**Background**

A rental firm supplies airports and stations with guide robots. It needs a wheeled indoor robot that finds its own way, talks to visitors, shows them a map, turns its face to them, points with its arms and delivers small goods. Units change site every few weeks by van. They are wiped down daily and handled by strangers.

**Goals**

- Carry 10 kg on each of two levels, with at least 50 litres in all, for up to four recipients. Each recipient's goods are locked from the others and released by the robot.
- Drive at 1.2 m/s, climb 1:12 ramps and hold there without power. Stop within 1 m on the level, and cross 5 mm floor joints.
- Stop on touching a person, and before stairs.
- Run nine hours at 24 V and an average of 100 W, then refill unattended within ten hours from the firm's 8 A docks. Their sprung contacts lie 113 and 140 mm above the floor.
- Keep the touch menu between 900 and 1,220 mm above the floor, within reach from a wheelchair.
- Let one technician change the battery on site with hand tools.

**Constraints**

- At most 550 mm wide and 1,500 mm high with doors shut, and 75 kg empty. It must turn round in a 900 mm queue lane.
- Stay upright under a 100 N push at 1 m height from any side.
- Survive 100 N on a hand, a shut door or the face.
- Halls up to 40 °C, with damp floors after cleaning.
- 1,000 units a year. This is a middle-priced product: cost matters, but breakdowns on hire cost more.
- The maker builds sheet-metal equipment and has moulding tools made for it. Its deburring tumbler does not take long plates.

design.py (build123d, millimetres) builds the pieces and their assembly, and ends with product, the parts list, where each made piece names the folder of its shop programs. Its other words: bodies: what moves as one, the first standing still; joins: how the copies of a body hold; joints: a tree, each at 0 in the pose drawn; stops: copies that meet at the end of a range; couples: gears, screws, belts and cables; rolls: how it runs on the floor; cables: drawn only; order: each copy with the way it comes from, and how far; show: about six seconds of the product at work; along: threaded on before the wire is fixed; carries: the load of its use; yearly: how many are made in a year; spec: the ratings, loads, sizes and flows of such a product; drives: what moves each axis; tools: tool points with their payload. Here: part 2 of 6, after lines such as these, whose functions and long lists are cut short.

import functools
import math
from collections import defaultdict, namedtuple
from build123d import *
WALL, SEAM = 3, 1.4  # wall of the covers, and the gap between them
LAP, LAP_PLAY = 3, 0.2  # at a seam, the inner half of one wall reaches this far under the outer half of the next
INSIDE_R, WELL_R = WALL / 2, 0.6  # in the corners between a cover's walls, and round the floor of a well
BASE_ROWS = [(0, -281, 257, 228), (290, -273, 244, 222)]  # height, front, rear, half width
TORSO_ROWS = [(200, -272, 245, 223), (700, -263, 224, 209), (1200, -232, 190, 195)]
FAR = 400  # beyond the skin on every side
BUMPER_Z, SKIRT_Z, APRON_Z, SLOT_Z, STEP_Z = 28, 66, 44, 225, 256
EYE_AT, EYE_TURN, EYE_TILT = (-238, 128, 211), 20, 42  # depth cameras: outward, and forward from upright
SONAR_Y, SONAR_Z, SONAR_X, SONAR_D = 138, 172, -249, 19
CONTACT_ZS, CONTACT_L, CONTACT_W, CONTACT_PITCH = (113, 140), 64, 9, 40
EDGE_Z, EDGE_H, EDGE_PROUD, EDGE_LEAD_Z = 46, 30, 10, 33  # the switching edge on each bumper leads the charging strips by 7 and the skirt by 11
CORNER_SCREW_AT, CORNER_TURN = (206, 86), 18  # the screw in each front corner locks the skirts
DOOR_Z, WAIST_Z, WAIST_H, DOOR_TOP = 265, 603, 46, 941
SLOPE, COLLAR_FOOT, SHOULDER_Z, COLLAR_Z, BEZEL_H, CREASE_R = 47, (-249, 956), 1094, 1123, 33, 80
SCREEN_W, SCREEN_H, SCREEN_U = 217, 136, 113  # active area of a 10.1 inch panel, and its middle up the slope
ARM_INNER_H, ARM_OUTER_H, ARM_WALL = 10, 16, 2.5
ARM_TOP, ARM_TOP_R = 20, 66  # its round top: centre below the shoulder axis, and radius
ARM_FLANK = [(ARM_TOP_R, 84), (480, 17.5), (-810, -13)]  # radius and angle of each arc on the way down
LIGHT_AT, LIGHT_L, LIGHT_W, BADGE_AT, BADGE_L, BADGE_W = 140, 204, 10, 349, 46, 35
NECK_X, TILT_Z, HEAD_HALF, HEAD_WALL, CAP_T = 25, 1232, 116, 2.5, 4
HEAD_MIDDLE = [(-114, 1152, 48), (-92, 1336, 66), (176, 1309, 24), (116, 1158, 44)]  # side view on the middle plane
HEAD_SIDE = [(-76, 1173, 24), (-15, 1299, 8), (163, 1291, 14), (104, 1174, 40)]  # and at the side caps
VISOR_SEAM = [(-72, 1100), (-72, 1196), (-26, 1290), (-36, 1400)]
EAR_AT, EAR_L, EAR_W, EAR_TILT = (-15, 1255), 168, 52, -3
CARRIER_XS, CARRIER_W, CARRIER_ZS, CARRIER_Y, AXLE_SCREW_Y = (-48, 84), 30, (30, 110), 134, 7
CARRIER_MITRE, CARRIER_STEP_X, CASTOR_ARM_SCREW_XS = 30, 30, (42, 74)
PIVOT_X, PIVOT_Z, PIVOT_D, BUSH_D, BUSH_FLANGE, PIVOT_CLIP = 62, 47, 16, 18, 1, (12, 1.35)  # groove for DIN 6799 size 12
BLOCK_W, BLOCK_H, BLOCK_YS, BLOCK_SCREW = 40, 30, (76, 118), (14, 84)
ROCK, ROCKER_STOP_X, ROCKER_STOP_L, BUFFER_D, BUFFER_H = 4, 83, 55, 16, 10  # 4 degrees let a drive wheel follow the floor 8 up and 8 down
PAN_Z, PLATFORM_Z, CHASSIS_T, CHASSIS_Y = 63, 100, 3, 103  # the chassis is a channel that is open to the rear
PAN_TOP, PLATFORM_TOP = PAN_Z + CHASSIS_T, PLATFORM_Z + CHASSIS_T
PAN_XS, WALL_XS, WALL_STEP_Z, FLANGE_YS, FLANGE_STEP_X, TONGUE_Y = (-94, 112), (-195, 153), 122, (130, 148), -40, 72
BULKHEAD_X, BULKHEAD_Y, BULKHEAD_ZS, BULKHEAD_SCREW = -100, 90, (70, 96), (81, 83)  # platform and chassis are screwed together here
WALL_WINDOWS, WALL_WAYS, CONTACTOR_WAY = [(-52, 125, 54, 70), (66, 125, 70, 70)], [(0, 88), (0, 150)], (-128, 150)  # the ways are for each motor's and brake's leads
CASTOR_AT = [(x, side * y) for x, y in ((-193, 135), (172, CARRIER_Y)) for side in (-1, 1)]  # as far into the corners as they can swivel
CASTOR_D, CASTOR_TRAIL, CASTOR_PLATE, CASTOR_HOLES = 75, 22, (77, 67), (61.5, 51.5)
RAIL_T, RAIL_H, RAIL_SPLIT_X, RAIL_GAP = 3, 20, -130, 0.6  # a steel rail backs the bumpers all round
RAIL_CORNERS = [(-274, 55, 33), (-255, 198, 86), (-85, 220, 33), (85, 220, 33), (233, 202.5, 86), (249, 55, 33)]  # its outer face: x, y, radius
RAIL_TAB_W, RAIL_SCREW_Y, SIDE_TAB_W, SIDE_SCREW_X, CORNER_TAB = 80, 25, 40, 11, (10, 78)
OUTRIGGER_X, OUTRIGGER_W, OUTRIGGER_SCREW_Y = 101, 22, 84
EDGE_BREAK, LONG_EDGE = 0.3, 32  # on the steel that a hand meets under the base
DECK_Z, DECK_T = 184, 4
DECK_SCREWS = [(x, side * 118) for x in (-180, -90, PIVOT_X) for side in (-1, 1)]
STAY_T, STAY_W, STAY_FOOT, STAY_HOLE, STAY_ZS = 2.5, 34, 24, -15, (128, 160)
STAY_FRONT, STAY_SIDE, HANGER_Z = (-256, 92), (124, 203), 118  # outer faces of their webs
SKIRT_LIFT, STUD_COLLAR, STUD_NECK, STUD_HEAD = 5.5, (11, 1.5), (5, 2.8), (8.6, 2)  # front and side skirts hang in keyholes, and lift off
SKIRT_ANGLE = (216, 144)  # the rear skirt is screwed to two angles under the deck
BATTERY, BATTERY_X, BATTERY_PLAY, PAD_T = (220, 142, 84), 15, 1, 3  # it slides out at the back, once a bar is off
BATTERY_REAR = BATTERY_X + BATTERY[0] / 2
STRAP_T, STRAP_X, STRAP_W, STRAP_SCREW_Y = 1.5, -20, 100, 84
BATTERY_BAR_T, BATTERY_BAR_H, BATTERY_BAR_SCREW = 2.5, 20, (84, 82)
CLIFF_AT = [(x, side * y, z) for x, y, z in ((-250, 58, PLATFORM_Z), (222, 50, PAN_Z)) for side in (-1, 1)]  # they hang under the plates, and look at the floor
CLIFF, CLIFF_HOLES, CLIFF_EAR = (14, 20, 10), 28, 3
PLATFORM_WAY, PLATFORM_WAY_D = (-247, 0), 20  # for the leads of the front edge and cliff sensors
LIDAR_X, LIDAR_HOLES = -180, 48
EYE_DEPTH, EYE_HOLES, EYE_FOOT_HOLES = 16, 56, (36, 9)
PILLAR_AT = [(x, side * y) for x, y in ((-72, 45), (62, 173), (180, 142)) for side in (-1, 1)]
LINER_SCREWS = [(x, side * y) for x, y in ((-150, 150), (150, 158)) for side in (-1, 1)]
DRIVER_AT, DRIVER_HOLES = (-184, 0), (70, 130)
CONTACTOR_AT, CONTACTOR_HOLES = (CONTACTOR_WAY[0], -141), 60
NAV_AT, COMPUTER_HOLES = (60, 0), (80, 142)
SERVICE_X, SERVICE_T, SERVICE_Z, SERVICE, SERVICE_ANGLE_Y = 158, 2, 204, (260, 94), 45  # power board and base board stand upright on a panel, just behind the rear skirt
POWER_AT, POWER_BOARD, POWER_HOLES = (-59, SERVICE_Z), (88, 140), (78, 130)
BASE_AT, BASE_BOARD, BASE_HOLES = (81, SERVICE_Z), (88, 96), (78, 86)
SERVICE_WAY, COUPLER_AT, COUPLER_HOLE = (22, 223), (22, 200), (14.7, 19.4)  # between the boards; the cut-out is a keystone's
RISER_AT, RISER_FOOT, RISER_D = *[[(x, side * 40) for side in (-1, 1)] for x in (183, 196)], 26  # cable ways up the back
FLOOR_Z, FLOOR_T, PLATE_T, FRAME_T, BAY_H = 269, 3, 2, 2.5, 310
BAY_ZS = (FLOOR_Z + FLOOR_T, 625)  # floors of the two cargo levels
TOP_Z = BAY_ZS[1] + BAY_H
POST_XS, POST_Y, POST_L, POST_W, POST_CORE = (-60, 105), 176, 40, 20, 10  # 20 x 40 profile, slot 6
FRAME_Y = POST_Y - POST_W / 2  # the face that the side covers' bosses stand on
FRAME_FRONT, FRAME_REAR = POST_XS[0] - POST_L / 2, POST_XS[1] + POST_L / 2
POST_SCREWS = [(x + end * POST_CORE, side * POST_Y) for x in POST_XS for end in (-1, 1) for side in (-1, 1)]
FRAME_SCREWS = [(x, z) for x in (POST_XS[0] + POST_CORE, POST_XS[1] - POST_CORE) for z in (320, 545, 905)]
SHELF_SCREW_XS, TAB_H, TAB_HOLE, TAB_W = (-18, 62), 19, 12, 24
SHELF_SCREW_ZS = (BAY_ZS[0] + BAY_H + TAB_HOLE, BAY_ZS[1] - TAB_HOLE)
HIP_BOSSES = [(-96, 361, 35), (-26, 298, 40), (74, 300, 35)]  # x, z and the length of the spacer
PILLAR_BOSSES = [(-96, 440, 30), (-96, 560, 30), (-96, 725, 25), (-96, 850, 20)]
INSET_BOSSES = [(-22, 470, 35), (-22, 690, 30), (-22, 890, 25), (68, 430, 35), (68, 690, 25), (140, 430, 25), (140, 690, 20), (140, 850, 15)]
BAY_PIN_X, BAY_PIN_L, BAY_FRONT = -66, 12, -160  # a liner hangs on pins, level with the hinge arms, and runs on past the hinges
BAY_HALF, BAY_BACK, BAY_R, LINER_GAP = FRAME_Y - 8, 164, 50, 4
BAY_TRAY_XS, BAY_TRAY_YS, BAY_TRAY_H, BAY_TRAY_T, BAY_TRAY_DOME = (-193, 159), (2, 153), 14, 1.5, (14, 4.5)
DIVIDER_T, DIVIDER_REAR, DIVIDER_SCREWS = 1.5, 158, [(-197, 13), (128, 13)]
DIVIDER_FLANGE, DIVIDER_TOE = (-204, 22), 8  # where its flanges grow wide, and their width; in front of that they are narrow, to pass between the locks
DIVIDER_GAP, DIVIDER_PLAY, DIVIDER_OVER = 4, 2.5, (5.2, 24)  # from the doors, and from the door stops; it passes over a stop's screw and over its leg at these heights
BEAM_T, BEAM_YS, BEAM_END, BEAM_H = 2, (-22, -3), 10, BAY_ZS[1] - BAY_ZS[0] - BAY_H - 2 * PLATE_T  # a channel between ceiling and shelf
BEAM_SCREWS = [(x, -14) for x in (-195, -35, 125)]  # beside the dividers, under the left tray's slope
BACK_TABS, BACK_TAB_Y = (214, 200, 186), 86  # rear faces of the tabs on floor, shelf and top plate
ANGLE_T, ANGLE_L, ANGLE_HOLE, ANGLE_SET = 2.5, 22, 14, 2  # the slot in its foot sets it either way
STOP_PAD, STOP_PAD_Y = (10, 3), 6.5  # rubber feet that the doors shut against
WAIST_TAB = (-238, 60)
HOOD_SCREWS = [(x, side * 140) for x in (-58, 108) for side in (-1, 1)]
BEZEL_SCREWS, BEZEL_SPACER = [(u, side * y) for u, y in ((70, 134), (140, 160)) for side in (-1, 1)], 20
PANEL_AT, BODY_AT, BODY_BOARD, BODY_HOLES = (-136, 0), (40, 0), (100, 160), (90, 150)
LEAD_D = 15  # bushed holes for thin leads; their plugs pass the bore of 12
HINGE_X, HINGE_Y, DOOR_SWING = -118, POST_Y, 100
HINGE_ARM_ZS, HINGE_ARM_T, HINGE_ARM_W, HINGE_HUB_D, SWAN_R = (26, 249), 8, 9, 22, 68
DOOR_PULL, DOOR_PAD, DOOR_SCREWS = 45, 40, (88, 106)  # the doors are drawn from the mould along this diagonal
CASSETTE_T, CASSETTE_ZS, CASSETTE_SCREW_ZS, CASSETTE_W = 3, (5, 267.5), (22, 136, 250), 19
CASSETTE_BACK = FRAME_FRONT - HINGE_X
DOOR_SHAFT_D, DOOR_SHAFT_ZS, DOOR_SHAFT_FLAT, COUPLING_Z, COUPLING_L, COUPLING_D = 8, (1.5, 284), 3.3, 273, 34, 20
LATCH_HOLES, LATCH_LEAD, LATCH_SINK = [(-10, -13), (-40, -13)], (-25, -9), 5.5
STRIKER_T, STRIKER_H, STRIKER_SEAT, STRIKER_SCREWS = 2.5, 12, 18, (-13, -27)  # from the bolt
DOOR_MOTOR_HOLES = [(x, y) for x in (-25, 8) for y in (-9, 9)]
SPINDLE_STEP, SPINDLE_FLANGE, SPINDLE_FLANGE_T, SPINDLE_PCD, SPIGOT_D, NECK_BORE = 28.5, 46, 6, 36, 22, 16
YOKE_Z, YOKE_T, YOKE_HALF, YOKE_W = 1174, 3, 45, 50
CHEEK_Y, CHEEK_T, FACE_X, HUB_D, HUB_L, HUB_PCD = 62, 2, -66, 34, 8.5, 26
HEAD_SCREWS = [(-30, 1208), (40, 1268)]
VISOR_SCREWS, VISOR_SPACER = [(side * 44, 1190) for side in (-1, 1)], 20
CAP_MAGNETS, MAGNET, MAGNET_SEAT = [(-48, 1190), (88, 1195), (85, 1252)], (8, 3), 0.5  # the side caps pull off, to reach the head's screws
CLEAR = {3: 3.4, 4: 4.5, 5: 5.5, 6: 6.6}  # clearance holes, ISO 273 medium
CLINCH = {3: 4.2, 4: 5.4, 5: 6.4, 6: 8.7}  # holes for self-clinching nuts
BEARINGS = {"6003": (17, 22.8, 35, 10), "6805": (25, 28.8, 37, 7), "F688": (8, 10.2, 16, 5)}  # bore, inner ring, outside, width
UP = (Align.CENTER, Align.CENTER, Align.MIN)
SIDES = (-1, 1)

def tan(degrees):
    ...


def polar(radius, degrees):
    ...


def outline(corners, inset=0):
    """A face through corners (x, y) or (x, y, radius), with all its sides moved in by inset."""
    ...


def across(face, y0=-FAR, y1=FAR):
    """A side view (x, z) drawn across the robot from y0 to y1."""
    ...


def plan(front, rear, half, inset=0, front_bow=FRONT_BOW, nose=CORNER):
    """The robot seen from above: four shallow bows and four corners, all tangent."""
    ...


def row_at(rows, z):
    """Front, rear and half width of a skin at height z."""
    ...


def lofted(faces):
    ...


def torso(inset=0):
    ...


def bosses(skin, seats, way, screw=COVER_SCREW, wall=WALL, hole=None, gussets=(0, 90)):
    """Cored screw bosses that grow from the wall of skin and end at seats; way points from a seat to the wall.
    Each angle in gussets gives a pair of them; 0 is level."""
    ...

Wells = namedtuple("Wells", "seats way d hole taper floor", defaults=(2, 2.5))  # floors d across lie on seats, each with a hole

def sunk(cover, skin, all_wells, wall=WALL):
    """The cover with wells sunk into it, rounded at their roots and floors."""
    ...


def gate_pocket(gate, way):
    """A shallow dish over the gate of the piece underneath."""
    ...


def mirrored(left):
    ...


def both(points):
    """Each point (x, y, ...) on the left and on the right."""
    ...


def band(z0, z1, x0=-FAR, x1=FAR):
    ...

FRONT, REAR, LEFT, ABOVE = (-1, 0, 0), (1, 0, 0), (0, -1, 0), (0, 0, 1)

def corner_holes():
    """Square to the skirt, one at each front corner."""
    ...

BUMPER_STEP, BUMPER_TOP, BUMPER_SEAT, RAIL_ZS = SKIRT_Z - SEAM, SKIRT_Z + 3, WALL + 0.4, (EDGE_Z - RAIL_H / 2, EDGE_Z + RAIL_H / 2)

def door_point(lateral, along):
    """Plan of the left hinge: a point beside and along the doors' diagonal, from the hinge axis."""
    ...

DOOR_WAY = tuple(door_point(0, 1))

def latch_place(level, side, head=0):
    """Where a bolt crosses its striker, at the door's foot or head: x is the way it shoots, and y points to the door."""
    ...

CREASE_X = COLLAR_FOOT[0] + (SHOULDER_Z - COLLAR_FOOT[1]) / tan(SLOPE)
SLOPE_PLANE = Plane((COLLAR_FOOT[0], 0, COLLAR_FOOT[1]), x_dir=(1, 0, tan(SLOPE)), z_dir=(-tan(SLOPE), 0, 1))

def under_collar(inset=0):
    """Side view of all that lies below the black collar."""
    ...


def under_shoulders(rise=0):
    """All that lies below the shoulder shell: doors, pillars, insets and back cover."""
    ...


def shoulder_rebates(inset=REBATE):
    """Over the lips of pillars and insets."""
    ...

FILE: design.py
def make_shoulder_shell(drilled=True):
    with BuildPart() as hollow:
        add(torso(WALL) & across(under_collar(WALL), -FAR / 1.5, FAR / 1.5))
        fillet(hollow.faces().sort_by(Axis.Z)[-1].edges().sort_by(Axis.X)[-1], INSIDE_R)  # it runs on round the roof and the slope
    with BuildPart() as shell:
        add(torso())
        add(across(under_collar()), mode=Mode.INTERSECT)
        add(hollow.part, mode=Mode.SUBTRACT)
        add(under_shoulders(), mode=Mode.SUBTRACT)
        add(shoulder_rebates(), mode=Mode.SUBTRACT)
        with BuildSketch(Plane.XY.offset(DOOR_TOP)):
            with Locations((NECK_X + 20, 0)):  # for the neck's gears
                RectangleRounded(160, 110, 20)
            with Locations((-172, 0)):  # for the screen's lead
                RectangleRounded(70, 170, 20)
            with Locations(*HOOD_SCREWS):
                Circle(CLEAR[4] / 2)
        extrude(amount=200, mode=Mode.SUBTRACT)
        if drilled:
            with Locations(*[SLOPE_PLANE * Pos(u, y) for u, y in BEZEL_SCREWS]):
                Cylinder(CLEAR[4] / 2, 4 * WALL, mode=Mode.SUBTRACT)
    return shell.part


COLLAR_EDGE = 7
MITRE = [(CREASE_X, SHOULDER_Z), (CREASE_X - (BEZEL_H / math.cos(math.radians(SLOPE)) + SHOULDER_Z - COLLAR_Z) / tan(SLOPE), COLLAR_Z)]


def mitre_plane(gap=0):
    """Where bezel and collar meet; its normal points to the rear."""
    (x0, z0), (x1, z1) = MITRE
    return Plane((x0, 0, z0), z_dir=(z1 - z0, 0, x0 - x1)).offset(gap)


@functools.cache
def collar_body(inset=0):
    with BuildPart() as body:
        add(lofted(Pos(0, 0, z) * plan(*row_at(TORSO_ROWS, z), inset + lean) for z, lean in ((SHOULDER_Z - 30, -3), (COLLAR_Z - inset, 3))))
        fillet(body.faces().sort_by(Axis.Z)[-1].edges(), COLLAR_EDGE - inset)
    return body.part


COLLAR_WELLS = [Wells([(x, y, SHOULDER_Z) for x, y in HOOD_SCREWS], ABOVE, 10, CLEAR[4])]


def make_collar():
    with BuildPart() as collar:
        add(collar_body())
        add(collar_body(WALL), mode=Mode.SUBTRACT)
        add(across(under_collar(-0.3)), mode=Mode.SUBTRACT)
        split(bisect_by=mitre_plane(0.2), keep=Keep.TOP)
        with Locations((NECK_X, 0, COLLAR_Z)):
            Cylinder(SPINDLE_FLANGE / 2 + 3, 3 * WALL, mode=Mode.SUBTRACT)
    return sunk(collar.part, collar_body, COLLAR_WELLS)


BEZEL_CORNERS = [(3, 0), (6, 50), (14, 98), (36, 140), (72, 169), (125, 185), (190, 193), (250, 197)]  # its foot on the slope: up it, and half width


@functools.cache
def bezel_body(inset=0):
    """In the slope's own frame: x up the slope, z out of the screen."""
    faces = []
    for z, lean in ((-14, -2), (BEZEL_H - inset, 4)):
        half = Edge.make_spline([(u - 3, y, z) for u, y in BEZEL_CORNERS], [Vector(0, 1, 0), Vector(1, 0.06, 0)])
        points = [half @ (k / 12) + (half % (k / 12)).cross(Vector(ABOVE)) * (inset + lean * (0.4 + 0.6 * k / 12)) for k in range(13)]
        rim = Edge.make_spline([Vector(p.X, -p.Y, z) for p in points[:0:-1]] + points, parameters=list(range(25)))
        faces.append(Face(Wire([rim, Edge.make_line(rim @ 1, rim @ 0)])))
    with BuildPart() as body:
        add(lofted(faces))
        fillet(body.faces().sort_by(Axis.Z)[-1].edges().sort_by(SortBy.LENGTH)[-1], COLLAR_EDGE - 2 - inset)
    return body.part


def make_bezel():  # the collar's sloping half is a moulding of its own
    home = SLOPE_PLANE.location.inverse()
    with BuildPart() as bezel:
        add(bezel_body())
        add(bezel_body(WALL), mode=Mode.SUBTRACT)
        add(home * across(under_collar(-0.3)), mode=Mode.SUBTRACT)
        split(bisect_by=Plane(home * mitre_plane(-0.2).location), keep=Keep.BOTTOM)
        add(bosses(bezel_body, [(u, y, BEZEL_SPACER) for u, y in BEZEL_SCREWS], ABOVE))
        with BuildSketch():
            with Locations((SCREEN_U, 0)):
                RectangleRounded(SCREEN_H + 0.6, SCREEN_W + 0.6, 1.5)
        extrude(amount=2 * BEZEL_H, mode=Mode.SUBTRACT)
    return bezel.part


# ================================================================ covers of neck and head
SHROUD_H, SHROUD_FOOT, SHROUD_D = YOKE_Z - COLLAR_Z - 8, 100, 56


def shroud_section(inset):
    return outline([(0, -5), (SHROUD_FOOT / 2 + 5, -5), (SHROUD_FOOT / 2 + 5, 2.5), (SHROUD_D / 2 + 4, 2.5, 10), (SHROUD_D / 2, SHROUD_H + 5), (0, SHROUD_H + 5)], inset)


def make_neck_shroud():
    with BuildPart() as shroud:
        with BuildSketch(Plane.XZ):
            add(shroud_section(0) & band(0, SHROUD_H, SHROUD_D / 2 - 6, SHROUD_FOOT / 2))
            add(shroud_section(2.5) & band(-1, SHROUD_H + 1, 0), mode=Mode.SUBTRACT)
        revolve()
    return shroud.part


def head_section(k, inset):
    """The head's side view shrinks from the middle plane (0) to the side cap (7)."""
    turn = math.radians(k * 80 / 7)
    out = (math.sin(turn) / math.sin(math.radians(80))) ** 0.9
    t = 0.1 * out + 0.9 * ((1 - math.cos(turn)) / (1 - math.cos(math.radians(80)))) ** 1.3
    corners = [tuple(a + (b - a) * t for a, b in zip(middle, side)) for middle, side in zip(HEAD_MIDDLE, HEAD_SIDE)]
    return Plane.XZ.offset((HEAD_HALF - inset) * out) * outline(corners, inset)


@functools.cache
def head_half(inset=0):
    """The left half of the head."""
    return lofted(head_section(k, inset) for k in range(8))


@functools.cache
def head(inset=0):
    with BuildPart() as body:
        add(head_half(inset))
        mirror(about=Plane.XZ)
    return body.part


def before_seam(inset=0):
    return across(outline([(-FAR, 1100), *VISOR_SEAM, (-FAR, 1400)], inset))


def make_visor():
    with BuildPart() as visor:
        add(head_half())
        add(head_half(HEAD_WALL), mode=Mode.SUBTRACT)
        add(before_seam(0.2), mode=Mode.INTERSECT)
        mirror(about=Plane.XZ)
        add(bosses(head, [(FACE_X - VISOR_SPACER, y, z) for y, z in VISOR_SCREWS], FRONT, wall=HEAD_WALL))
    return visor.part


HEAD_WELLS = [Wells([(x, -CHEEK_Y - CHEEK_T, z) for x, z in HEAD_SCREWS], LEFT, 9, CLEAR[4], 1.5, 2)]
HEAD_GATE = (NECK_X + 35, -HEAD_HALF, TILT_Z + 8)  # on a shell's flat, under the side cap


def ear_plane(y):
    return Plane.XZ.offset(y) * Pos(*EAR_AT) * Rot(0, 0, EAR_TILT)


def magnet_places(side):
    """On the back of a side cap, looking outward."""
    return [Location(Plane((x, side * HEAD_HALF, z), z_dir=(0, side, 0))) for x, z in CAP_MAGNETS]


def neck_opening():
    """Under a left shell, long enough to nod."""
    return Solid.extrude(Pos(NECK_X, 0, YOKE_Z - 40) * outline([(-60, 5), (-52, -38, 24), (52, -38, 24), (60, 5)]), (0, 0, 50))


def head_shell(lip):
    """A left one, with a lip or a rebate on the middle plane."""
    with BuildPart() as hollow:
        add(head_half(HEAD_WALL))
        fillet(hollow.faces().sort_by(Axis.Y)[0].edges(), INSIDE_R)
    with BuildPart() as shell:
        add(head_half())
        add(hollow.part, mode=Mode.SUBTRACT)
        with BuildSketch(Plane.XZ):
            add(outline(HEAD_MIDDLE, HEAD_WALL / 2 + (LAP_PLAY / 2 if lip else -LAP_PLAY / 2)))
            if lip:
                add(outline(HEAD_MIDDLE, HEAD_WALL - 0.05), mode=Mode.SUBTRACT)
        extrude(amount=-LAP if lip else LAP + 2 * LAP_PLAY, taper=1, mode=Mode.ADD if lip else Mode.SUBTRACT)
        add(before_seam(-0.2), mode=Mode.SUBTRACT)
        add(neck_opening(), mode=Mode.SUBTRACT)
        with Locations(ear_plane(HEAD_HALF) * Pos(EAR_W / 2 + 5, 0)):  # sound way to the microphone
            Cylinder(3, 4 * HEAD_WALL, mode=Mode.SUBTRACT)
        with Locations(*magnet_places(-1)):
            Cylinder(MAGNET[0] / 2 + 0.2, 4 * HEAD_WALL, mode=Mode.SUBTRACT)
    return sunk(shell.part, head_half, HEAD_WELLS, HEAD_WALL)


def make_left_head_shell():
    return head_shell(lip=True)


def make_right_head_shell():
    return mirrored(head_shell(lip=False))


@functools.cache
def make_left_side_cap():
    with BuildPart() as cap:
        with BuildSketch(Plane.XZ.offset(HEAD_HALF)):
            add(outline(HEAD_SIDE))
        extrude(amount=CAP_T, taper=3)
        fillet(cap.faces().sort_by(Axis.Y)[0].edges(), CAP_T - 1)
        with BuildSketch(Plane(ear_plane(HEAD_HALF + CAP_T))):  # a dark slit runs round the ear
            for grow, mode in ((1.3, Mode.ADD), (-1.3, Mode.SUBTRACT)):
                add(outline([(-6, -EAR_W / 2, 26), (EAR_L - 18, -EAR_W / 2), (EAR_L, EAR_W / 2), (10, EAR_W / 2, 22)], -grow), mode=mode)
            add(outline([(EAR_L - 42, -EAR_W), (EAR_L + 30, -EAR_W), (EAR_L + 30, EAR_W), (EAR_L + 4, EAR_W)]), mode=Mode.SUBTRACT)
            for step, length in ((-10, 12), (0, 24), (10, 12)):  # microphone slots
                with Locations((EAR_W / 2 + 5 + step, 0)):
                    SlotOverall(length, 3.6, rotation=66)
        extrude(amount=-CAP_T, taper=1.5, mode=Mode.SUBTRACT)
        with Locations(*magnet_places(-1)):
            Cylinder(MAGNET[0] / 2 + 0.1, MAGNET_SEAT, align=UP, mode=Mode.SUBTRACT)
        add(gate_pocket(HEAD_GATE, LEFT), mode=Mode.SUBTRACT)
    return cap.part


def make_right_side_cap():
    return mirrored(make_left_side_cap())


# ================================================================ covers of the arms: x runs down from the shoulder axis, z outward
ARM_SCREWS = [(-26, -24), (-26, 24), (150, -40), (150, 40), (262, -28), (262, 28)]
ARM_LEAD_HOLE, ARM_LEAD_D, BONE_SCREWS = (-31, 0), 10.5, [polar(SPINDLE_PCD / 2, angle) for angle in (60, 180, 300)]
ARM_WELLS = [Wells([(x, y, 0) for x, y in ARM_SCREWS], ABOVE, 7, CLEAR[3], 2, 2)]


def arm_plan(inset=0):
    """Round at the shoulder, drawn in at the wrist, round at the hand: four tangent arcs on each side."""
    point, heading, edges = Vector(ARM_TOP - ARM_TOP_R + inset, 0), 90, []
    for radius, turn in ARM_FLANK + [(None, None)]:
        if radius is None:  # the hand closes on the middle line
            radius, turn = point.Y / math.cos(math.radians(heading)) + inset, heading + 90
        hub = point + Vector(*polar(radius - inset, heading - 90))
        arc = [hub + Vector(*polar(radius - inset, heading + 90 - turn * k / 2)) for k in range(3)]
        edges += [Edge.make_three_point_arc(*[Vector(p.X, side * p.Y) for p in arc]) for side in SIDES]
        point, heading = arc[-1], heading - turn
    return Face(Wire(edges))


@functools.cache
def arm_body(height, edge, inset=0):
    """Half an arm on its joint plane, with a rounded edge."""
    with BuildPart() as body:
        with BuildSketch():
            add(arm_plan(inset))
        extrude(amount=height - inset, taper=2)
        fillet(body.faces().sort_by(Axis.Z)[-1].edges(), edge - inset)
    return body.part


def arm_outer_body(inset=0):
    return arm_body(ARM_OUTER_H, 11, inset)


def arm_inner_body(inset=0):
    return arm_body(ARM_INNER_H, 7, inset)


DISH_AT, DISH_L, DISH_W, DISH_DEPTH = 333, 82, 60, 1.5


@functools.cache
def make_arm_outer():
    with BuildPart() as shell:
        add(arm_outer_body())
        add(arm_outer_body(ARM_WALL), mode=Mode.SUBTRACT)
        add(bosses(arm_outer_body, [(x, y, 0) for x, y in ARM_SCREWS], ABOVE, 2.9, ARM_WALL, gussets=()))
        with BuildSketch(Plane.XY.offset(ARM_OUTER_H - ARM_WALL)):  # the hand is dished
            with Locations((DISH_AT, 0)):
                SlotOverall(DISH_L + 2, DISH_W + 2)
        extrude(amount=-DISH_DEPTH, taper=60)
        with BuildSketch(Plane.XY.offset(ARM_OUTER_H)):
            with Locations((DISH_AT, 0)):
                SlotOverall(DISH_L, DISH_W)
        extrude(amount=-DISH_DEPTH, taper=70, mode=Mode.SUBTRACT)
        with BuildSketch():
            with Locations((LIGHT_AT, 0)):
                SlotOverall(LIGHT_L + 0.3, LIGHT_W + 0.3)
            with Locations((BADGE_AT, 0)):
                SlotOverall(BADGE_L - 10, BADGE_W - 10, rotation=90)
        extrude(amount=ARM_OUTER_H, mode=Mode.SUBTRACT)
    return shell.part


@functools.cache
def make_arm_inner():
    with BuildPart() as shell:
        add(arm_inner_body())
        add(arm_inner_body(ARM_WALL), mode=Mode.SUBTRACT)
        with BuildSketch():
            with Locations(*BONE_SCREWS):
                Circle(CLEAR[4] / 2)
            with Locations(ARM_LEAD_HOLE):
                Circle(ARM_LEAD_D / 2)
            Circle(SPIGOT_D / 2 + 0.15)  # over the shaft's spigot
        extrude(amount=ARM_INNER_H, mode=Mode.SUBTRACT)
    return sunk(shell.part, arm_inner_body, ARM_WELLS, ARM_WALL)


def make_arm_light():
    with BuildPart() as light:
        with BuildSketch():
            SlotOverall(LIGHT_L, LIGHT_W)
        extrude(amount=ARM_WALL + 0.2)
        with BuildSketch():  # the flange that is bonded behind the shell
            SlotOverall(LIGHT_L + 7, LIGHT_W + 7)
        extrude(amount=-1.5)
    return light.part


def make_arm_badge():
    with BuildPart() as badge:
        with BuildSketch():
            SlotOverall(BADGE_L, BADGE_W, rotation=90)
        extrude(amount=2)
    return badge.part


# ================================================================ sheet metal; a hole of 3 or 4 mm is tapped, and other threads are clinch nuts
def strip(path, t, radii=None):
    """Section of a bent strip: path is one of its faces, and the metal lies to the left of it. Inside radii are t, unless given."""
    points = [Vector(p) for p in path]
    ways = [(b - a).normalized() for a, b in zip(points, points[1:])]
    near, far = [], []
    for k, point in enumerate(points):
        a, b = ways[max(k - 1, 0)], ways[min(k, len(ways) - 1)]
        other = point + Vector(-a.Y - b.Y, a.X + b.X) * (t / (1 + a.dot(b)))
        r = radii[k - 1] if radii and 0 < k < len(ways) else t
        pair = ((r + t,), (r,)) if a.cross(b).Z > 0 else ((r,), (r + t,))
        near.append((point.X, point.Y, *(pair[0] if a != b else ())))
        far.append((other.X, other.Y, *(pair[1] if a != b else ())))
    return outline(near + far[::-1])


def grid(centre, pitch):
    return [(centre[0] + i * pitch[0] / 2, centre[1] + j * pitch[1] / 2) for i in SIDES for j in SIDES]


def holes(*groups):
    """Round holes in one sketch: each group is a diameter and its centres."""
    return [Pos(*centre[:2]) * Face(Wire.make_circle(d / 2)) for d, centres in groups for centre in centres]


def spot(place, x, y=0):
    return tuple((place * Pos(x, y)).position)[:2]


def tab(place, width, top, end, t=CHASSIS_T, pierced=()):
    """A flange of a level plate whose upper face lies at top. place: on the flange's outer face, x outward. It ends at the height end; holes are (d, [(y, z)])."""
    turn = 1 if end > top else -1
    root = [(-2 * t - 1, top - (turn < 0) * t), (-t, top - (turn < 0) * t), (-t, end)]
    with BuildPart() as flange:
        with BuildSketch(Plane(place * Plane.XZ.location)):
            add(strip(root[::-turn], t))
        extrude(amount=width / 2, both=True)
        if pierced:
            with BuildSketch(Plane(place * Plane.YZ.location)):
                add(holes(*pierced))
            extrude(amount=-t, mode=Mode.SUBTRACT)
    return flange.part


def relief(place, width, t=CHASSIS_T):
    """What a plate loses round such a flange."""
    return place * outline([(-2 * t, -width / 2 - 5), (40, -width / 2 - 5), (40, width / 2 + 5), (-2 * t, width / 2 + 5)])


def on_rail(x, side):
    """On the inner face of a rail's side, with its x outward."""
    (x0, y0, _), (x1, y1, _) = next(pair for pair in zip(RAIL_CORNERS, RAIL_CORNERS[1:]) if pair[0][0] < x < pair[1][0])
    slope = (y1 - y0) / (x1 - x0)
    return Pos(x, side * (y0 + slope * (x - x0))) * Rot(0, 0, side * (90 + math.degrees(math.atan(slope)))) * Pos(-RAIL_T, 0)


RAIL_MIDDLES = {-1: Pos(RAIL_CORNERS[0][0] + RAIL_T, 0) * Rot(0, 0, 180), 1: Pos(RAIL_CORNERS[-1][0] - RAIL_T, 0)}
RAIL_ENDS, OUTRIGGER_ENDS = [[on_rail(x, side) for side in SIDES] for x in (RAIL_SPLIT_X, OUTRIGGER_X)]
STAYS = [*[Pos(x, y) * Rot(0, 0, 180) for x, y in both([STAY_FRONT])], *[Pos(-STAY_SIDE[0], side * STAY_SIDE[1]) * Rot(0, 0, side * 90) for side in SIDES]]
HANGERS = [Pos(STAY_SIDE[0], side * STAY_SIDE[1]) * Rot(0, 0, side * 90) for side in SIDES]
STAY_SCREWS, HANGER_SCREWS = [[spot(place, STAY_HOLE) for place in places] for places in (STAYS, HANGERS)]
ROCKER_STOPS = both([(PIVOT_X + end * ROCKER_STOP_X, CARRIER_Y) for end in SIDES])
BLOCK_SCREWS = both([(PIVOT_X + end * BLOCK_SCREW[0], BLOCK_SCREW[1]) for end in SIDES])
CASTOR_SCREWS = [hole for at in CASTOR_AT[:2] for hole in grid(at, CASTOR_HOLES)]
STRAP_SCREWS, OUTRIGGER_SCREWS = grid((STRAP_X, 0), (STRAP_W - 20, 2 * STRAP_SCREW_Y)), both([(OUTRIGGER_X, OUTRIGGER_SCREW_Y)])
CONTACTOR_SCREWS = [(CONTACTOR_AT[0], CONTACTOR_AT[1] + side * CONTACTOR_HOLES / 2) for side in SIDES]
EYE_FEET = [Pos(EYE_AT[0], side * EYE_AT[1], DECK_Z + DECK_T) * Rot(0, 0, -side * EYE_TURN) for side in SIDES]
EYE_FOOT_SCREWS = [spot(foot, EYE_FOOT_HOLES[0], side * EYE_FOOT_HOLES[1]) for foot in EYE_FEET for side in SIDES]
CLIFF_SCREWS = [(x, y + side * CLIFF_HOLES / 2, z) for x, y, z in CLIFF_AT for side in SIDES]
SKIRT_ANGLE_SCREWS, SERVICE_ANGLE_SCREWS = [both([(x - ANGLE_HOLE, y)]) for x, y in (SKIRT_ANGLE, (SERVICE_X, SERVICE_ANGLE_Y))]
BULKHEAD_SCREWS, BATTERY_BAR_SCREWS = [[(side * y, z) for side in SIDES] for y, z in (BULKHEAD_SCREW, BATTERY_BAR_SCREW)]
FLANGE_Z = DECK_Z - CHASSIS_T


def rail_tab(place, width, top, *ys):
    return tab(place, width, top, RAIL_ZS[0], pierced=[(CLEAR[4], [(y, EDGE_Z) for y in ys])])


def edges_broken(piece, below=DECK_Z):
    """A bent plate with a chamfer along both sides of its long cut edges. Round holes stay square, for the clinch nuts."""
    normals = defaultdict(list)
    for face in piece.faces():
        for edge in face.edges():
            normals[edge].append(face.normal_at(edge @ 0.5))
    corners = [edge for edge, ways in normals.items() if ways[0].dot(ways[-1]) < 0.5 and not edge.is_closed]
    return chamfer([edge for edge in corners if edge.length > LONG_EDGE and edge.center().Z < below], EDGE_BREAK)

def make_chassis(brushed=True):
    """A channel round the battery. Its walls reach forward over the platform and back over the rockers, and its floor runs on to the rear rail."""
    (front, rear), (narrow, wide), (bar_y, bar_z) = WALL_XS, FLANGE_YS, BATTERY_BAR_SCREW
    with BuildPart() as chassis:
        with BuildSketch(Plane.YZ.offset(front)):
            add(strip([(-wide, FLANGE_Z), (-CHASSIS_Y, FLANGE_Z), (-CHASSIS_Y, PAN_Z), (CHASSIS_Y, PAN_Z), (CHASSIS_Y, FLANGE_Z), (wide, FLANGE_Z)], CHASSIS_T))
        extrude(amount=rear - front)
        with BuildSketch(Plane.XZ):
            add(outline([(-FAR, 0), (PAN_XS[0], 0), (PAN_XS[0], PLATFORM_TOP, 4), (-FAR, PLATFORM_TOP)]))
            add(outline([(FAR, 0), (PAN_XS[1], 0), (PAN_XS[1], WALL_STEP_Z, 8), (FAR, WALL_STEP_Z)]))
            for x, z, length, height in WALL_WINDOWS:
                with Locations((x, z)):
                    RectangleRounded(length, height, 12)
            add(holes((RISER_D, WALL_WAYS)))
        extrude(amount=FAR, both=True, mode=Mode.SUBTRACT)
        with Locations(Plane.XZ.offset(CHASSIS_Y) * Pos(*CONTACTOR_WAY)):
            Cylinder(RISER_D / 2, 3 * CHASSIS_T, mode=Mode.SUBTRACT)
        with BuildSketch(Plane.XY.offset(PAN_Z)):  # the tongue, and an ear for each end of the battery's bar
            add(band(-TONGUE_Y, TONGUE_Y, PAN_XS[1], RAIL_MIDDLES[1].position.X - 2 * CHASSIS_T))
            add(band(-bar_y - BATTERY_BAR_H / 2, bar_y + BATTERY_BAR_H / 2, PAN_XS[1], BATTERY_REAR - 2 * CHASSIS_T))
        extrude(amount=CHASSIS_T)
        add(tab(Pos(BULKHEAD_X, 0) * Rot(0, 0, 180), 2 * BULKHEAD_Y, PAN_TOP, BULKHEAD_ZS[1], pierced=[(CLINCH[5], BULKHEAD_SCREWS)]))
        add([tab(Pos(BATTERY_REAR, y), BATTERY_BAR_H, PAN_TOP, z + BATTERY_BAR_H / 2, pierced=[(CLINCH[5], [(0, z)])]) for y, z in BATTERY_BAR_SCREWS])
        add(rail_tab(RAIL_MIDDLES[1], RAIL_TAB_W, PAN_TOP, -RAIL_SCREW_Y, RAIL_SCREW_Y))
        with BuildSketch(Plane.XY.offset(PAN_Z)):
            add(holes((CLINCH[6], BLOCK_SCREWS), (CLINCH[5], OUTRIGGER_SCREWS + DECK_SCREWS), (CLINCH[4], STRAP_SCREWS), (3, CLIFF_SCREWS[4:]), (CLEAR[6], ROCKER_STOPS)))
            for side in SIDES:
                add(outline([(-FAR, side * narrow), (FLANGE_STEP_X - 18, side * narrow), (FLANGE_STEP_X, side * wide), (FLANGE_STEP_X, side * FAR), (-FAR, side * FAR)]))
        extrude(amount=DECK_Z, mode=Mode.SUBTRACT)
    return edges_broken(chassis.part, BULKHEAD_ZS[1] + 1) if brushed else chassis.part


def make_platform(brushed=True):
    """Over the front castors, with flanges down to the chassis, the rails and the skirt's corner screws."""
    corners = [Pos(plane.origin.X, plane.origin.Y) * Rot(0, 0, side * (90 + CORNER_TURN)) * Pos(-WALL - 0.5, 0) for side, plane in zip(SIDES, corner_holes())]
    with BuildPart() as platform:
        with BuildSketch(Plane.XY.offset(PLATFORM_Z)):
            add(plan(*row_at(BASE_ROWS, PLATFORM_Z), 9.5) & band(-FAR, FAR, -FAR, BULKHEAD_X - 2 * CHASSIS_T))
            add([relief(RAIL_MIDDLES[-1], RAIL_TAB_W), *[relief(at, SIDE_TAB_W) for at in RAIL_ENDS]], mode=Mode.SUBTRACT)
            add(holes((CLINCH[6], CASTOR_SCREWS), (CLEAR[5], STAY_SCREWS), (CLINCH[4], CONTACTOR_SCREWS + grid(DRIVER_AT, DRIVER_HOLES)), (3, CLIFF_SCREWS[:4]),
                      (PLATFORM_WAY_D, [PLATFORM_WAY])), mode=Mode.SUBTRACT)
        extrude(amount=CHASSIS_T)
        add(tab(Pos(BULKHEAD_X, 0), 2 * BULKHEAD_Y, PLATFORM_TOP, BULKHEAD_ZS[0], pierced=[(CLEAR[5], BULKHEAD_SCREWS)]))
        add(rail_tab(RAIL_MIDDLES[-1], RAIL_TAB_W, PLATFORM_TOP, -RAIL_SCREW_Y, RAIL_SCREW_Y))
        add([rail_tab(at, SIDE_TAB_W, PLATFORM_TOP, -SIDE_SCREW_X, SIDE_SCREW_X) for at in RAIL_ENDS])
        add([tab(at, CORNER_TAB[0], PLATFORM_TOP, CORNER_TAB[1], pierced=[(3, [(0, CORNER_SCREW_AT[1])])]) for at in corners])
    return edges_broken(platform.part) if brushed else platform.part


def rail_screws(end):
    """On a rail's inner face, looking inward: the two in its middle, one at each of its ends, and the outrigger's."""
    places = [RAIL_MIDDLES[end] * Pos(0, side * RAIL_SCREW_Y) for side in SIDES] + [at * Pos(0, -side * end * SIDE_SCREW_X) for side, at in zip(SIDES, RAIL_ENDS)]
    return [at * Pos(0, 0, EDGE_Z) * Rot(0, -90, 0) for at in places + (OUTRIGGER_ENDS if end > 0 else [])]


def rail(end, brushed):
    half = [(*spot(RAIL_ENDS[1], RAIL_T, -end * RAIL_GAP / 2), 0)] + [corner for corner in RAIL_CORNERS[::end] if (corner[0] - RAIL_SPLIT_X) * end > 0]
    path = (half + [(x, -y, r) for x, y, r in half[::-1]])[::-end]
    with BuildPart() as part:
        with BuildSketch(Plane.XY.offset(RAIL_ZS[0])):
            add(strip([(x, y) for x, y, _ in path], RAIL_T, [r - RAIL_T for *_, r in path[1:-1]]))
        extrude(amount=RAIL_H)
        with Locations(*rail_screws(end)):
            Cylinder(2, 3 * RAIL_T, mode=Mode.SUBTRACT)
    return edges_broken(part.part) if brushed else part.part


def make_front_rail(brushed=True):
    return rail(-1, brushed)


def make_rear_rail(brushed=True):
    return rail(1, brushed)


def make_outrigger(brushed=True):
    """Under the chassis, behind the drive wheels: it props the rear rail on both sides."""
    ends = [spot(at, -2 * CHASSIS_T - 1, side * s * OUTRIGGER_W / 2) for side, at in zip(SIDES, OUTRIGGER_ENDS) for s in SIDES]
    with BuildPart() as outrigger:
        with BuildSketch(Plane.XY.offset(PAN_Z - CHASSIS_T)):
            add(outline(ends[:2] + ends[:1:-1]))
            add(holes((CLEAR[5], OUTRIGGER_SCREWS)), mode=Mode.SUBTRACT)
        extrude(amount=CHASSIS_T)
        add([rail_tab(at, OUTRIGGER_W, PAN_Z, 0) for at in OUTRIGGER_ENDS])
    return edges_broken(outrigger.part) if brushed else outrigger.part


def skirt_bracket(path):
    """Screwed under the deck; a skirt's studs hang in the keyholes of its web."""
    with BuildPart() as bracket:
        with BuildSketch(Plane.XZ):
            add(strip([*path, (0, DECK_Z), (-STAY_FOOT, DECK_Z)], STAY_T))
        extrude(amount=STAY_W / 2, both=True)
        with Locations((STAY_HOLE, 0)):
            Cylinder(CLINCH[5] / 2, DECK_Z, align=UP, mode=Mode.SUBTRACT)
        with BuildSketch(Plane.YZ):
            with Locations(*[(0, z + SKIRT_LIFT / 2 - 0.1) for z in STAY_ZS]):
                SlotCenterToCenter(SKIRT_LIFT - 0.4, STUD_NECK[0] + 0.2, rotation=90)
            add(holes((STUD_HEAD[0] + 0.8, [(0, z + SKIRT_LIFT) for z in STAY_ZS])))
        extrude(amount=-STAY_T, mode=Mode.SUBTRACT)
    return bracket.part


@functools.cache
def make_stay():
    """Ties the platform to the deck."""
    return skirt_bracket([(-STAY_FOOT, PLATFORM_TOP), (0, PLATFORM_TOP)])


@functools.cache
def make_hanger():
    """Ends above a rocker."""
    return skirt_bracket([(0, HANGER_Z)])


@functools.cache
def make_castor_arm():
    """The rear half of a rocker; its origin lies in the carrier's middle plane."""
    x, (length, width), half = CASTOR_AT[-1][0], CASTOR_PLATE, CARRIER_W / 2
    side = [(CARRIER_STEP_X + 0.5, half, 2), (PAN_XS[1] - 4, half, 20), (x - length / 2, width / 2, 10), (x + length / 2, width / 2, 6)]
    with BuildPart() as arm:
        with BuildSketch(Plane.XY.offset(PLATFORM_Z)):
            add(outline(side + [(x, -y, r) for x, y, r in side[::-1]]))
            add(holes((CLEAR[6], [(at, 0) for at in CASTOR_ARM_SCREW_XS]), (6, grid((x, 0), CASTOR_HOLES))), mode=Mode.SUBTRACT)
        extrude(amount=CARRIER_ZS[1] - PLATFORM_Z)
    return arm.part


def make_battery_bar():
    """Presses the battery forward onto its pad."""
    with BuildPart() as bar:
        with BuildSketch():
            RectangleRounded(2 * BATTERY_BAR_SCREW[0] + BATTERY_BAR_H, BATTERY_BAR_H, 4)
            add(holes((CLEAR[5], [(y, 0) for y, _ in BATTERY_BAR_SCREWS])), mode=Mode.SUBTRACT)
        extrude(amount=BATTERY_BAR_T)
    return bar.part


def make_battery_strap():
    """A tunnel that the battery slides into."""
    y, top, end = BATTERY[1] / 2 + BATTERY_PLAY, BATTERY[2] + BATTERY_PLAY, STRAP_SCREW_Y + 7
    with BuildPart() as strap:
        with BuildSketch(Plane.YZ.offset(STRAP_X)):
            add(strip([(-end, 0), (-y, 0), (-y, top), (y, top), (y, 0), (end, 0)], STRAP_T))
        extrude(amount=STRAP_W / 2, both=True)
        with BuildSketch():
            add(holes((CLEAR[4], STRAP_SCREWS)))
        extrude(amount=STRAP_T, mode=Mode.SUBTRACT)
    return strap.part


def make_deck():
    with BuildPart() as deck:
        with BuildSketch():
            add(plan(*row_at(BASE_ROWS, STEP_Z), 5))
            with Locations(*both([(SONAR_X - 16, SONAR_Y)])):  # clear of the sonar wells
                RectangleRounded(74, 56, 6, mode=Mode.SUBTRACT)
            with Locations((SERVICE_X + FAR / 2, 0)):  # and of the service panel
                RectangleRounded(FAR, SERVICE[0] + 3, 1.5, mode=Mode.SUBTRACT)
            add(holes((CLEAR[5], STAY_SCREWS + HANGER_SCREWS + DECK_SCREWS), (CLEAR[6], ROCKER_STOPS + PILLAR_AT), (CLEAR[3], grid((LIDAR_X, 0), (LIDAR_HOLES, LIDAR_HOLES))),
                      (CLINCH[4], LINER_SCREWS + grid(NAV_AT, COMPUTER_HOLES) + SKIRT_ANGLE_SCREWS + SERVICE_ANGLE_SCREWS), (CLINCH[3], EYE_FOOT_SCREWS)), mode=Mode.SUBTRACT)
        extrude(amount=DECK_T)
    return deck.part


BOARD_SCREWS = grid(POWER_AT, POWER_HOLES[::-1]) + grid(BASE_AT, BASE_HOLES[::-1])
SERVICE_SCREWS = [(side * SERVICE_ANGLE_Y, DECK_Z + DECK_T + ANGLE_HOLE) for side in SIDES]


def make_service_panel():
    with BuildPart() as panel:
        with BuildSketch(Plane.YZ.offset(SERVICE_X)):
            with Locations((0, SERVICE_Z)):
                RectangleRounded(*SERVICE, 3)
            with Locations(COUPLER_AT):
                Rectangle(*COUPLER_HOLE, mode=Mode.SUBTRACT)
            add(holes((CLINCH[3], BOARD_SCREWS), (CLEAR[4], SERVICE_SCREWS), (LEAD_D, [SERVICE_WAY])), mode=Mode.SUBTRACT)
        extrude(amount=SERVICE_T)
    return panel.part


EYE_BRACKET_T = 1.5
EYE_BACK = Plane((0, 0, EYE_AT[2] - DECK_Z - DECK_T), x_dir=(0, 1, 0), z_dir=(-tan(EYE_TILT), 0, 1)).offset(-EYE_DEPTH)


def make_camera_bracket():
    low, high = [(EYE_BACK.offset(-EYE_BRACKET_T).location * Pos(0, -s)).position for s in (-7, 15)]
    with BuildPart() as bracket:
        with BuildSketch(Plane.XZ):
            add(strip([(low.X, low.Z), (high.X, high.Z), (high.X, 0), (EYE_FOOT_HOLES[0] + 6, 0)], EYE_BRACKET_T))
        extrude(amount=EYE_FOOT_HOLES[1] + 6, both=True)
        with BuildSketch(EYE_BACK):
            Rectangle(EYE_HOLES + 12, 14)
            add(holes((CLEAR[3], [(side * EYE_HOLES / 2, 0) for side in SIDES])), mode=Mode.SUBTRACT)
        extrude(amount=-EYE_BRACKET_T)
        with BuildSketch():
            add(holes((CLEAR[3], both([EYE_FOOT_HOLES]))))
        extrude(amount=EYE_BRACKET_T, mode=Mode.SUBTRACT)
    return bracket.part


CONTACT_T = 5.5


def make_charging_strip():
    """Its raised middle meets the dock's spring fingers."""
    end, crown = CONTACT_L / 2, CONTACT_PITCH / 2 - 7
    with BuildPart() as contact:
        with BuildSketch(Plane.XY.offset(-4)):
            add(outline([(0, -end), (0, end), (-CONTACT_T, end, 2), (-CONTACT_T, crown + 2, 4), (-CONTACT_T - 3, crown - 2, 2), (-CONTACT_T - 3, 2 - crown, 2), (-CONTACT_T, -crown - 2, 4), (-CONTACT_T, -end, 2)]))
        extrude(amount=8)
        with BuildSketch(Plane.YZ):
            add(holes((3, [(side * CONTACT_PITCH / 2, 0) for side in SIDES])))
        extrude(amount=-2 * CONTACT_T, mode=Mode.SUBTRACT)
    return contact.part


def motor_place(side, z):
    """A door motor lies face down on a plate, and points to the middle."""
    return Location(Plane((HINGE_X, side * HINGE_Y, z), x_dir=(0, side, 0), z_dir=(0, 0, -1)))


MOTOR_SCREWS = [spot(motor_place(side, 0), x, y) for side in SIDES for x, y in DOOR_MOTOR_HOLES]
MOTOR_HOLES = [(CLEAR[3], MOTOR_SCREWS), (10.2, both([(HINGE_X, HINGE_Y)]))]  # the larger one centres the motor's boss
LATCH_SCREWS, LATCH_WAYS, TOP_LATCH_SCREWS, TOP_LATCH_WAYS = [[spot(latch_place(top, side, top), *at) for side in SIDES for at in points] for top in (0, 1) for points in (LATCH_HOLES, [LATCH_LEAD])]
LINER_ANGLE = (BAY_BACK + ANGLE_HOLE, 0)
ANGLE_SCREWS = [both([(x - ANGLE_HOLE, BACK_TAB_Y)]) for x in BACK_TABS[::2]]
STOP_XS = [[row_at(TORSO_ROWS, floor + z)[0] + WALL + STOP_PAD[1] for z in (ANGLE_HOLE, BAY_H - ANGLE_HOLE)] for floor in BAY_ZS]  # door stops: on each level's floor and ceiling
STOP_SCREWS = [(round(x + ANGLE_HOLE), 0) for x in (STOP_XS[0][0], (STOP_XS[0][1] + STOP_XS[1][0]) / 2, STOP_XS[1][1])]  # in floor, shelf and top plate
FLOOR_NUTS = [*DIVIDER_SCREWS, *ANGLE_SCREWS[0], LINER_ANGLE, STOP_SCREWS[0], *LATCH_SCREWS]
CEILING_NUTS = [*DIVIDER_SCREWS, STOP_SCREWS[1], *LATCH_SCREWS]
SHELF_NUTS = [*CEILING_NUTS, LINER_ANGLE]
TOP_NUTS = [*DIVIDER_SCREWS, STOP_SCREWS[2], *TOP_LATCH_SCREWS]


def make_floor_plate():
    with BuildPart() as plate:
        with BuildSketch():
            add(plan(*row_at(TORSO_ROWS, BAY_ZS[0]), WALL + 2))
            add(holes((CLEAR[6], PILLAR_AT), (CLEAR[5], POST_SCREWS), (RISER_D, RISER_FOOT), (CLINCH[4], FLOOR_NUTS), (LEAD_D, LATCH_WAYS)), mode=Mode.SUBTRACT)
        extrude(amount=FLOOR_T)
    return plate.part


def make_top_plate():
    with BuildPart() as plate:
        with BuildSketch():
            add(plan(*row_at(TORSO_ROWS, TOP_Z), WALL + 1.5))
            add(holes((CLEAR[5], POST_SCREWS), (RISER_D, RISER_AT), (CLINCH[4], [*ANGLE_SCREWS[1], *grid(PANEL_AT, COMPUTER_HOLES), *TOP_NUTS]), (LEAD_D, TOP_LATCH_WAYS),
                      (CLINCH[3], grid(BODY_AT, BODY_HOLES)), *MOTOR_HOLES), mode=Mode.SUBTRACT)
        extrude(amount=PLATE_T)
    return plate.part


def waist_plate(tabs, pierced):
    """Flanged between the side frames. Each pair of tabs is x, y, the way it faces and its hole."""
    side_y, root = FRAME_Y - FRAME_T, 2 * PLATE_T
    flanges = [(Plane((x, side * y, 0), x_dir=(way, 0, 0), z_dir=(0, -way, 0)), TAB_W, d, [0]) for x, y, way, d in tabs for side in SIDES]
    middle = sum(SHELF_SCREW_XS) / 2
    flanges += [(Plane((middle, side * side_y, 0), x_dir=(0, side, 0), z_dir=(side, 0, 0)), 170, CLINCH[4], [x - middle for x in SHELF_SCREW_XS]) for side in SIDES]
    with BuildPart() as plate:
        with BuildSketch():
            add(plan(*row_at(TORSO_ROWS, BAY_ZS[1]), WALL + 2))
            with Locations(*[(FRAME_FRONT - 1 + FAR / 2, side * (side_y - root + 50)) for side in SIDES]):  # between the side frames
                RectangleRounded(FAR, 100, 3, mode=Mode.SUBTRACT)
            with Locations(*[(x + way * (40 - root), side * y) for x, y, way, _ in tabs for side in SIDES]):  # reliefs of the tabs
                Rectangle(80, TAB_W + 6, mode=Mode.SUBTRACT)
            add(holes((RISER_D, RISER_AT), *pierced), mode=Mode.SUBTRACT)
        extrude(amount=PLATE_T)
        for plane, width, d, places in flanges:
            with BuildSketch(plane):
                add(strip([(-root - 1, 0), (0, 0), (0, TAB_H)], PLATE_T))
            extrude(amount=width / 2, both=True)
            with Locations(*[plane * Pos(0, TAB_HOLE, along) * Rot(0, 90, 0) for along in places]):
                Cylinder(d / 2, 3 * PLATE_T, mode=Mode.SUBTRACT)
    return plate.part


def make_ceiling_plate():
    """Over the lower level; it carries that level's door motors and upper locks, and the waist band."""
    return waist_plate([(*WAIST_TAB, -1, CLEAR[3])], [(CLINCH[4], CEILING_NUTS), (CLEAR[4], BEAM_SCREWS), (LEAD_D, LATCH_WAYS), *MOTOR_HOLES])


def make_shelf_plate():
    """The upper level's floor; it is fitted flanges down."""
    return waist_plate([(BACK_TABS[1], BACK_TAB_Y, 1, CLINCH[4])], [(CLINCH[4], [(x, -y) for x, y in SHELF_NUTS]), (CLEAR[4], [(x, -y) for x, y in BEAM_SCREWS]), (LEAD_D, LATCH_WAYS)])


def make_shelf_beam():
    """Joins ceiling and shelf into one stiff deck, which keeps their locks level with the strikers when the dividers are out."""
    (edge, web), front, rear = BEAM_YS, BEAM_SCREWS[0][0] - BEAM_END, BEAM_SCREWS[-1][0] + BEAM_END
    with BuildPart() as beam:
        with BuildSketch(Plane.YZ.offset(front)):
            add(strip([(edge, 0), (web, 0), (web, BEAM_H), (edge, BEAM_H)], BEAM_T))
        extrude(amount=rear - front)
        with BuildSketch():
            add(holes((CLINCH[4], BEAM_SCREWS)))
        extrude(amount=BEAM_H, mode=Mode.SUBTRACT)
    return beam.part


STANDOFF_D = 7.1  # shank of a self-clinching M4 standoff
BAY_STANDOFFS = [(BAY_PIN_X, floor + z) for floor in BAY_ZS for z in HINGE_ARM_ZS]
FRAME_BOSSES = HIP_BOSSES + PILLAR_BOSSES + INSET_BOSSES
FRAME_WINDOWS = [(340, 560), (650, 900)]


def make_side_frame():
    """Lies in its side view (x, z); tabs reach forward to the pillar's bosses, and back to the inset's."""
    with BuildPart() as frame:
        with BuildSketch():
            add(band(BAY_ZS[0] + 0.5, TOP_Z - 0.5, FRAME_FRONT, FRAME_REAR))
            with Locations(*[(x - math.copysign(6, x), z) for x, z, _ in FRAME_BOSSES if not FRAME_FRONT < x < FRAME_REAR]):
                RectangleRounded(30, 20, 4)
            for z0, z1 in FRAME_WINDOWS:
                with Locations((sum(POST_XS) / 2, (z0 + z1) / 2)):
                    RectangleRounded(60, z1 - z0, 12, mode=Mode.SUBTRACT)
            add(holes((CLEAR[5], FRAME_SCREWS), (STANDOFF_D, BAY_STANDOFFS), (CLEAR[4], FRAME_BOSSES + [(x, z) for x in SHELF_SCREW_XS for z in SHELF_SCREW_ZS]),
                      (14, [(sum(POST_XS) / 2, WAIST_Z)])), mode=Mode.SUBTRACT)
        extrude(amount=FRAME_T)
    return frame.part


@functools.cache
def make_angle():
    """Holds the back cover, the rear skirt, the service panel or a bay liner, or stops two doors."""
    with BuildPart() as angle:
        with BuildSketch(Plane.XZ):
            add(strip([(-ANGLE_L, 0), (0, 0), (0, ANGLE_L)], ANGLE_T))
        extrude(amount=TAB_W / 2, both=True)
        with BuildSketch():
            with Locations((-ANGLE_HOLE, 0)):
                SlotCenterToCenter(2 * ANGLE_SET, CLEAR[4])
        extrude(amount=ANGLE_T, mode=Mode.SUBTRACT)
        with Locations(Plane.YZ * Pos(0, ANGLE_HOLE)):
            Cylinder(CLINCH[4] / 2, 3 * ANGLE_T, mode=Mode.SUBTRACT)
    return angle.part


def make_bay_liner():
    """Walls and back of one cargo level, bent hot from ABS sheet."""
    with BuildPart() as liner:
        with BuildSketch(Plane.XY.offset(LINER_GAP)):
            add(strip([(BAY_FRONT, -BAY_HALF), (BAY_BACK, -BAY_HALF), (BAY_BACK, BAY_HALF), (BAY_FRONT, BAY_HALF)], WALL, [BAY_R - WALL] * 2))
        extrude(amount=BAY_H - 2 * LINER_GAP - 1)
        with BuildSketch(Plane.XZ):
            with Locations(*[(BAY_PIN_X - 20, z) for z in HINGE_ARM_ZS]):  # for the pins
                SlotCenterToCenter(40, STANDOFF_D + 0.4)
            with Locations(*[(BAY_FRONT, z) for z in HINGE_ARM_ZS]):  # wider at the front, for the hinge arms
                SlotCenterToCenter(2 * (HINGE_X + 16 - BAY_FRONT), HINGE_ARM_T + 4)
        extrude(amount=FAR, both=True, mode=Mode.SUBTRACT)
        with Locations(Plane.YZ.offset(BAY_BACK) * Pos(0, ANGLE_HOLE)):
            Cylinder(CLEAR[4] / 2, 3 * WALL, mode=Mode.SUBTRACT)
    return liner.part


def tray_body(inset=0, top=BAY_TRAY_H):
    """Its side toward the divider slopes over that one's flange and screws."""
    half, (inner, outer) = (BAY_TRAY_XS[1] - BAY_TRAY_XS[0]) / 2, BAY_TRAY_YS
    faces = []
    for z in (inset, top):
        below = 1 - z / BAY_TRAY_H
        y = inner + DIVIDER_FLANGE[1] * below + 0.8 * inset
        faces.append(Pos(0, 0, z) * outline([(-half, y, 12), (half, y, 12), (half, outer, BAY_R - 4), (-half, outer, BAY_R - 4)], inset + 2 * below))
    (x, y), (radius, height) = PILLAR_AT[1], BAY_TRAY_DOME
    with BuildPart() as body:
        add(lofted(faces))
        fillet(body.faces().sort_by(Axis.Z)[0].edges(), 4 - inset)
        with Locations(*[(end * (x - sum(BAY_TRAY_XS) / 2), y, height - radius) for end in SIDES]):  # domes clear the pillars' screws
            Sphere(radius + inset, mode=Mode.SUBTRACT)
    return body.part


@functools.cache
def make_bay_tray():
    """Goods stand in it; it catches half a litre, and lifts out to be washed. Turned round, it fits a left bay."""
    with BuildPart() as tray:
        add(tray_body())
        add(tray_body(BAY_TRAY_T, BAY_TRAY_H + 1), mode=Mode.SUBTRACT)
    return tray.part


@functools.cache
def make_striker():
    """Screwed to a door; the bolt passes through its tongue. Turned over, it fits a right door."""
    with BuildPart() as striker:
        with BuildSketch():
            add(strip([(STRIKER_T / 2, -7.5), (STRIKER_T / 2, STRIKER_SEAT), (STRIKER_SCREWS[1] - 7, STRIKER_SEAT)], STRIKER_T))
        extrude(amount=STRIKER_H / 2, both=True)
        with BuildSketch(Plane.YZ):
            Circle(3.4)
        extrude(amount=STRIKER_T, both=True, mode=Mode.SUBTRACT)
        with BuildSketch(Plane.XZ):
            add(holes((CLEAR[4], [(x, 0) for x in STRIKER_SCREWS])))
        extrude(amount=-STRIKER_SEAT, mode=Mode.SUBTRACT)
    return striker.part


def divider_edge(level, z):
    """How far forward a level's divider reaches, at height z over the floor."""
    return row_at(TORSO_ROWS, BAY_ZS[level] + z)[0] + WALL + DIVIDER_GAP


def divider(level):
    """Parts a level into a left and a right bay, up to the doors and round their stops; four screws take it out."""
    (start, wide), (low, high) = DIVIDER_FLANGE, DIVIDER_OVER
    toe = max(STOP_XS[level]) + ANGLE_L + DIVIDER_PLAY  # behind the feet of both stops
    foot, head = [x + ANGLE_T + DIVIDER_PLAY for x in STOP_XS[level]]  # behind their legs
    with BuildPart() as sheet:
        with BuildSketch(Plane.YZ.offset(toe)):
            add(strip([(wide, BAY_H), (-DIVIDER_T / 2, BAY_H), (-DIVIDER_T / 2, 0), (wide, 0)], DIVIDER_T))
        extrude(amount=DIVIDER_REAR - toe)
        with BuildSketch(Plane.XZ):
            add(outline([(toe, low), (foot, low, 2), (foot, high), (divider_edge(level, high), high, 1.5),
                         (divider_edge(level, BAY_H - high), BAY_H - high, 1.5), (head, BAY_H - high), (head, BAY_H - low, 2), (toe, BAY_H - low)]))
        extrude(amount=DIVIDER_T / 2, both=True)
        with BuildSketch():
            add(holes((CLEAR[4], DIVIDER_SCREWS)))
            add(band(DIVIDER_TOE, FAR, -FAR, start))
        extrude(amount=BAY_H, mode=Mode.SUBTRACT)
    return sheet.part


def make_lower_divider():
    return divider(0)


def make_upper_divider():
    return divider(1)


@functools.cache
def make_hinge_bracket():
    """Holds a door's shaft; its origin is on the hinge axis, at the level's floor."""
    (z0, z1), seat = CASSETTE_ZS, BEARINGS["F688"][2]
    with BuildPart() as bracket:
        with BuildSketch(Plane.XZ):
            add(strip([(0, z0), (CASSETTE_BACK, z0), (CASSETTE_BACK, z1), (0, z1)], CASSETTE_T))
        extrude(amount=CASSETTE_W / 2, both=True)
        with Locations((0, 0, z0), (0, 0, z1 - CASSETTE_T)):
            Cylinder(seat / 2 + 5, CASSETTE_T, align=UP)
            Cylinder(seat / 2, CASSETTE_T, align=UP, mode=Mode.SUBTRACT)
        with BuildSketch(Plane.YZ.offset(CASSETTE_BACK)):
            add(holes((CLEAR[5], [(0, z) for z in CASSETTE_SCREW_ZS])))
        extrude(amount=-CASSETTE_T, mode=Mode.SUBTRACT)
    return bracket.part


@functools.cache
def make_hinge_arm():
    """A swan neck that passes round the pillar's edge. Turned over, it fits a right door."""
    half, bend = HINGE_ARM_W / 2, 25
    leg = 90 + DOOR_PULL - 2 * bend  # it leaves the hub at this angle, inward
    at = lambda vector, *radius: (vector.X, vector.Y, *radius)
    edges = []
    for s in SIDES:  # its inner edge, then its outer one
        beside, r = Vector(*polar(s * half, leg - 90)), SWAN_R + s * half
        edges.append([at(beside), at(beside + Vector(*polar(r, leg)), 10 + s * half), (*polar(r / math.cos(math.radians(bend)), leg + bend), 38 + s * half),
                      at(door_point(r, DOOR_PAD - half - s * half), 7.5 - s * half), at(door_point(DOOR_SCREWS[1] + 8, DOOR_PAD - half - s * half), 2)])
    with BuildPart() as arm:
        with BuildSketch(Plane.XY.offset(-HINGE_ARM_T / 2)):
            add(outline(edges[0] + edges[1][::-1]))
            Circle(HINGE_HUB_D / 2)
            Circle(DOOR_SHAFT_D / 2, mode=Mode.SUBTRACT)
        extrude(amount=HINGE_ARM_T)
        with Locations(*[Plane(door_point(lateral, DOOR_PAD - half), z_dir=DOOR_WAY) for lateral in DOOR_SCREWS]):
            Cylinder(CLEAR[4] / 2, 2 * HINGE_ARM_W, mode=Mode.SUBTRACT)
        with Locations(Plane.ZY):  # set screw
            Cylinder(2, HINGE_HUB_D, align=UP, mode=Mode.SUBTRACT)
    return arm.part
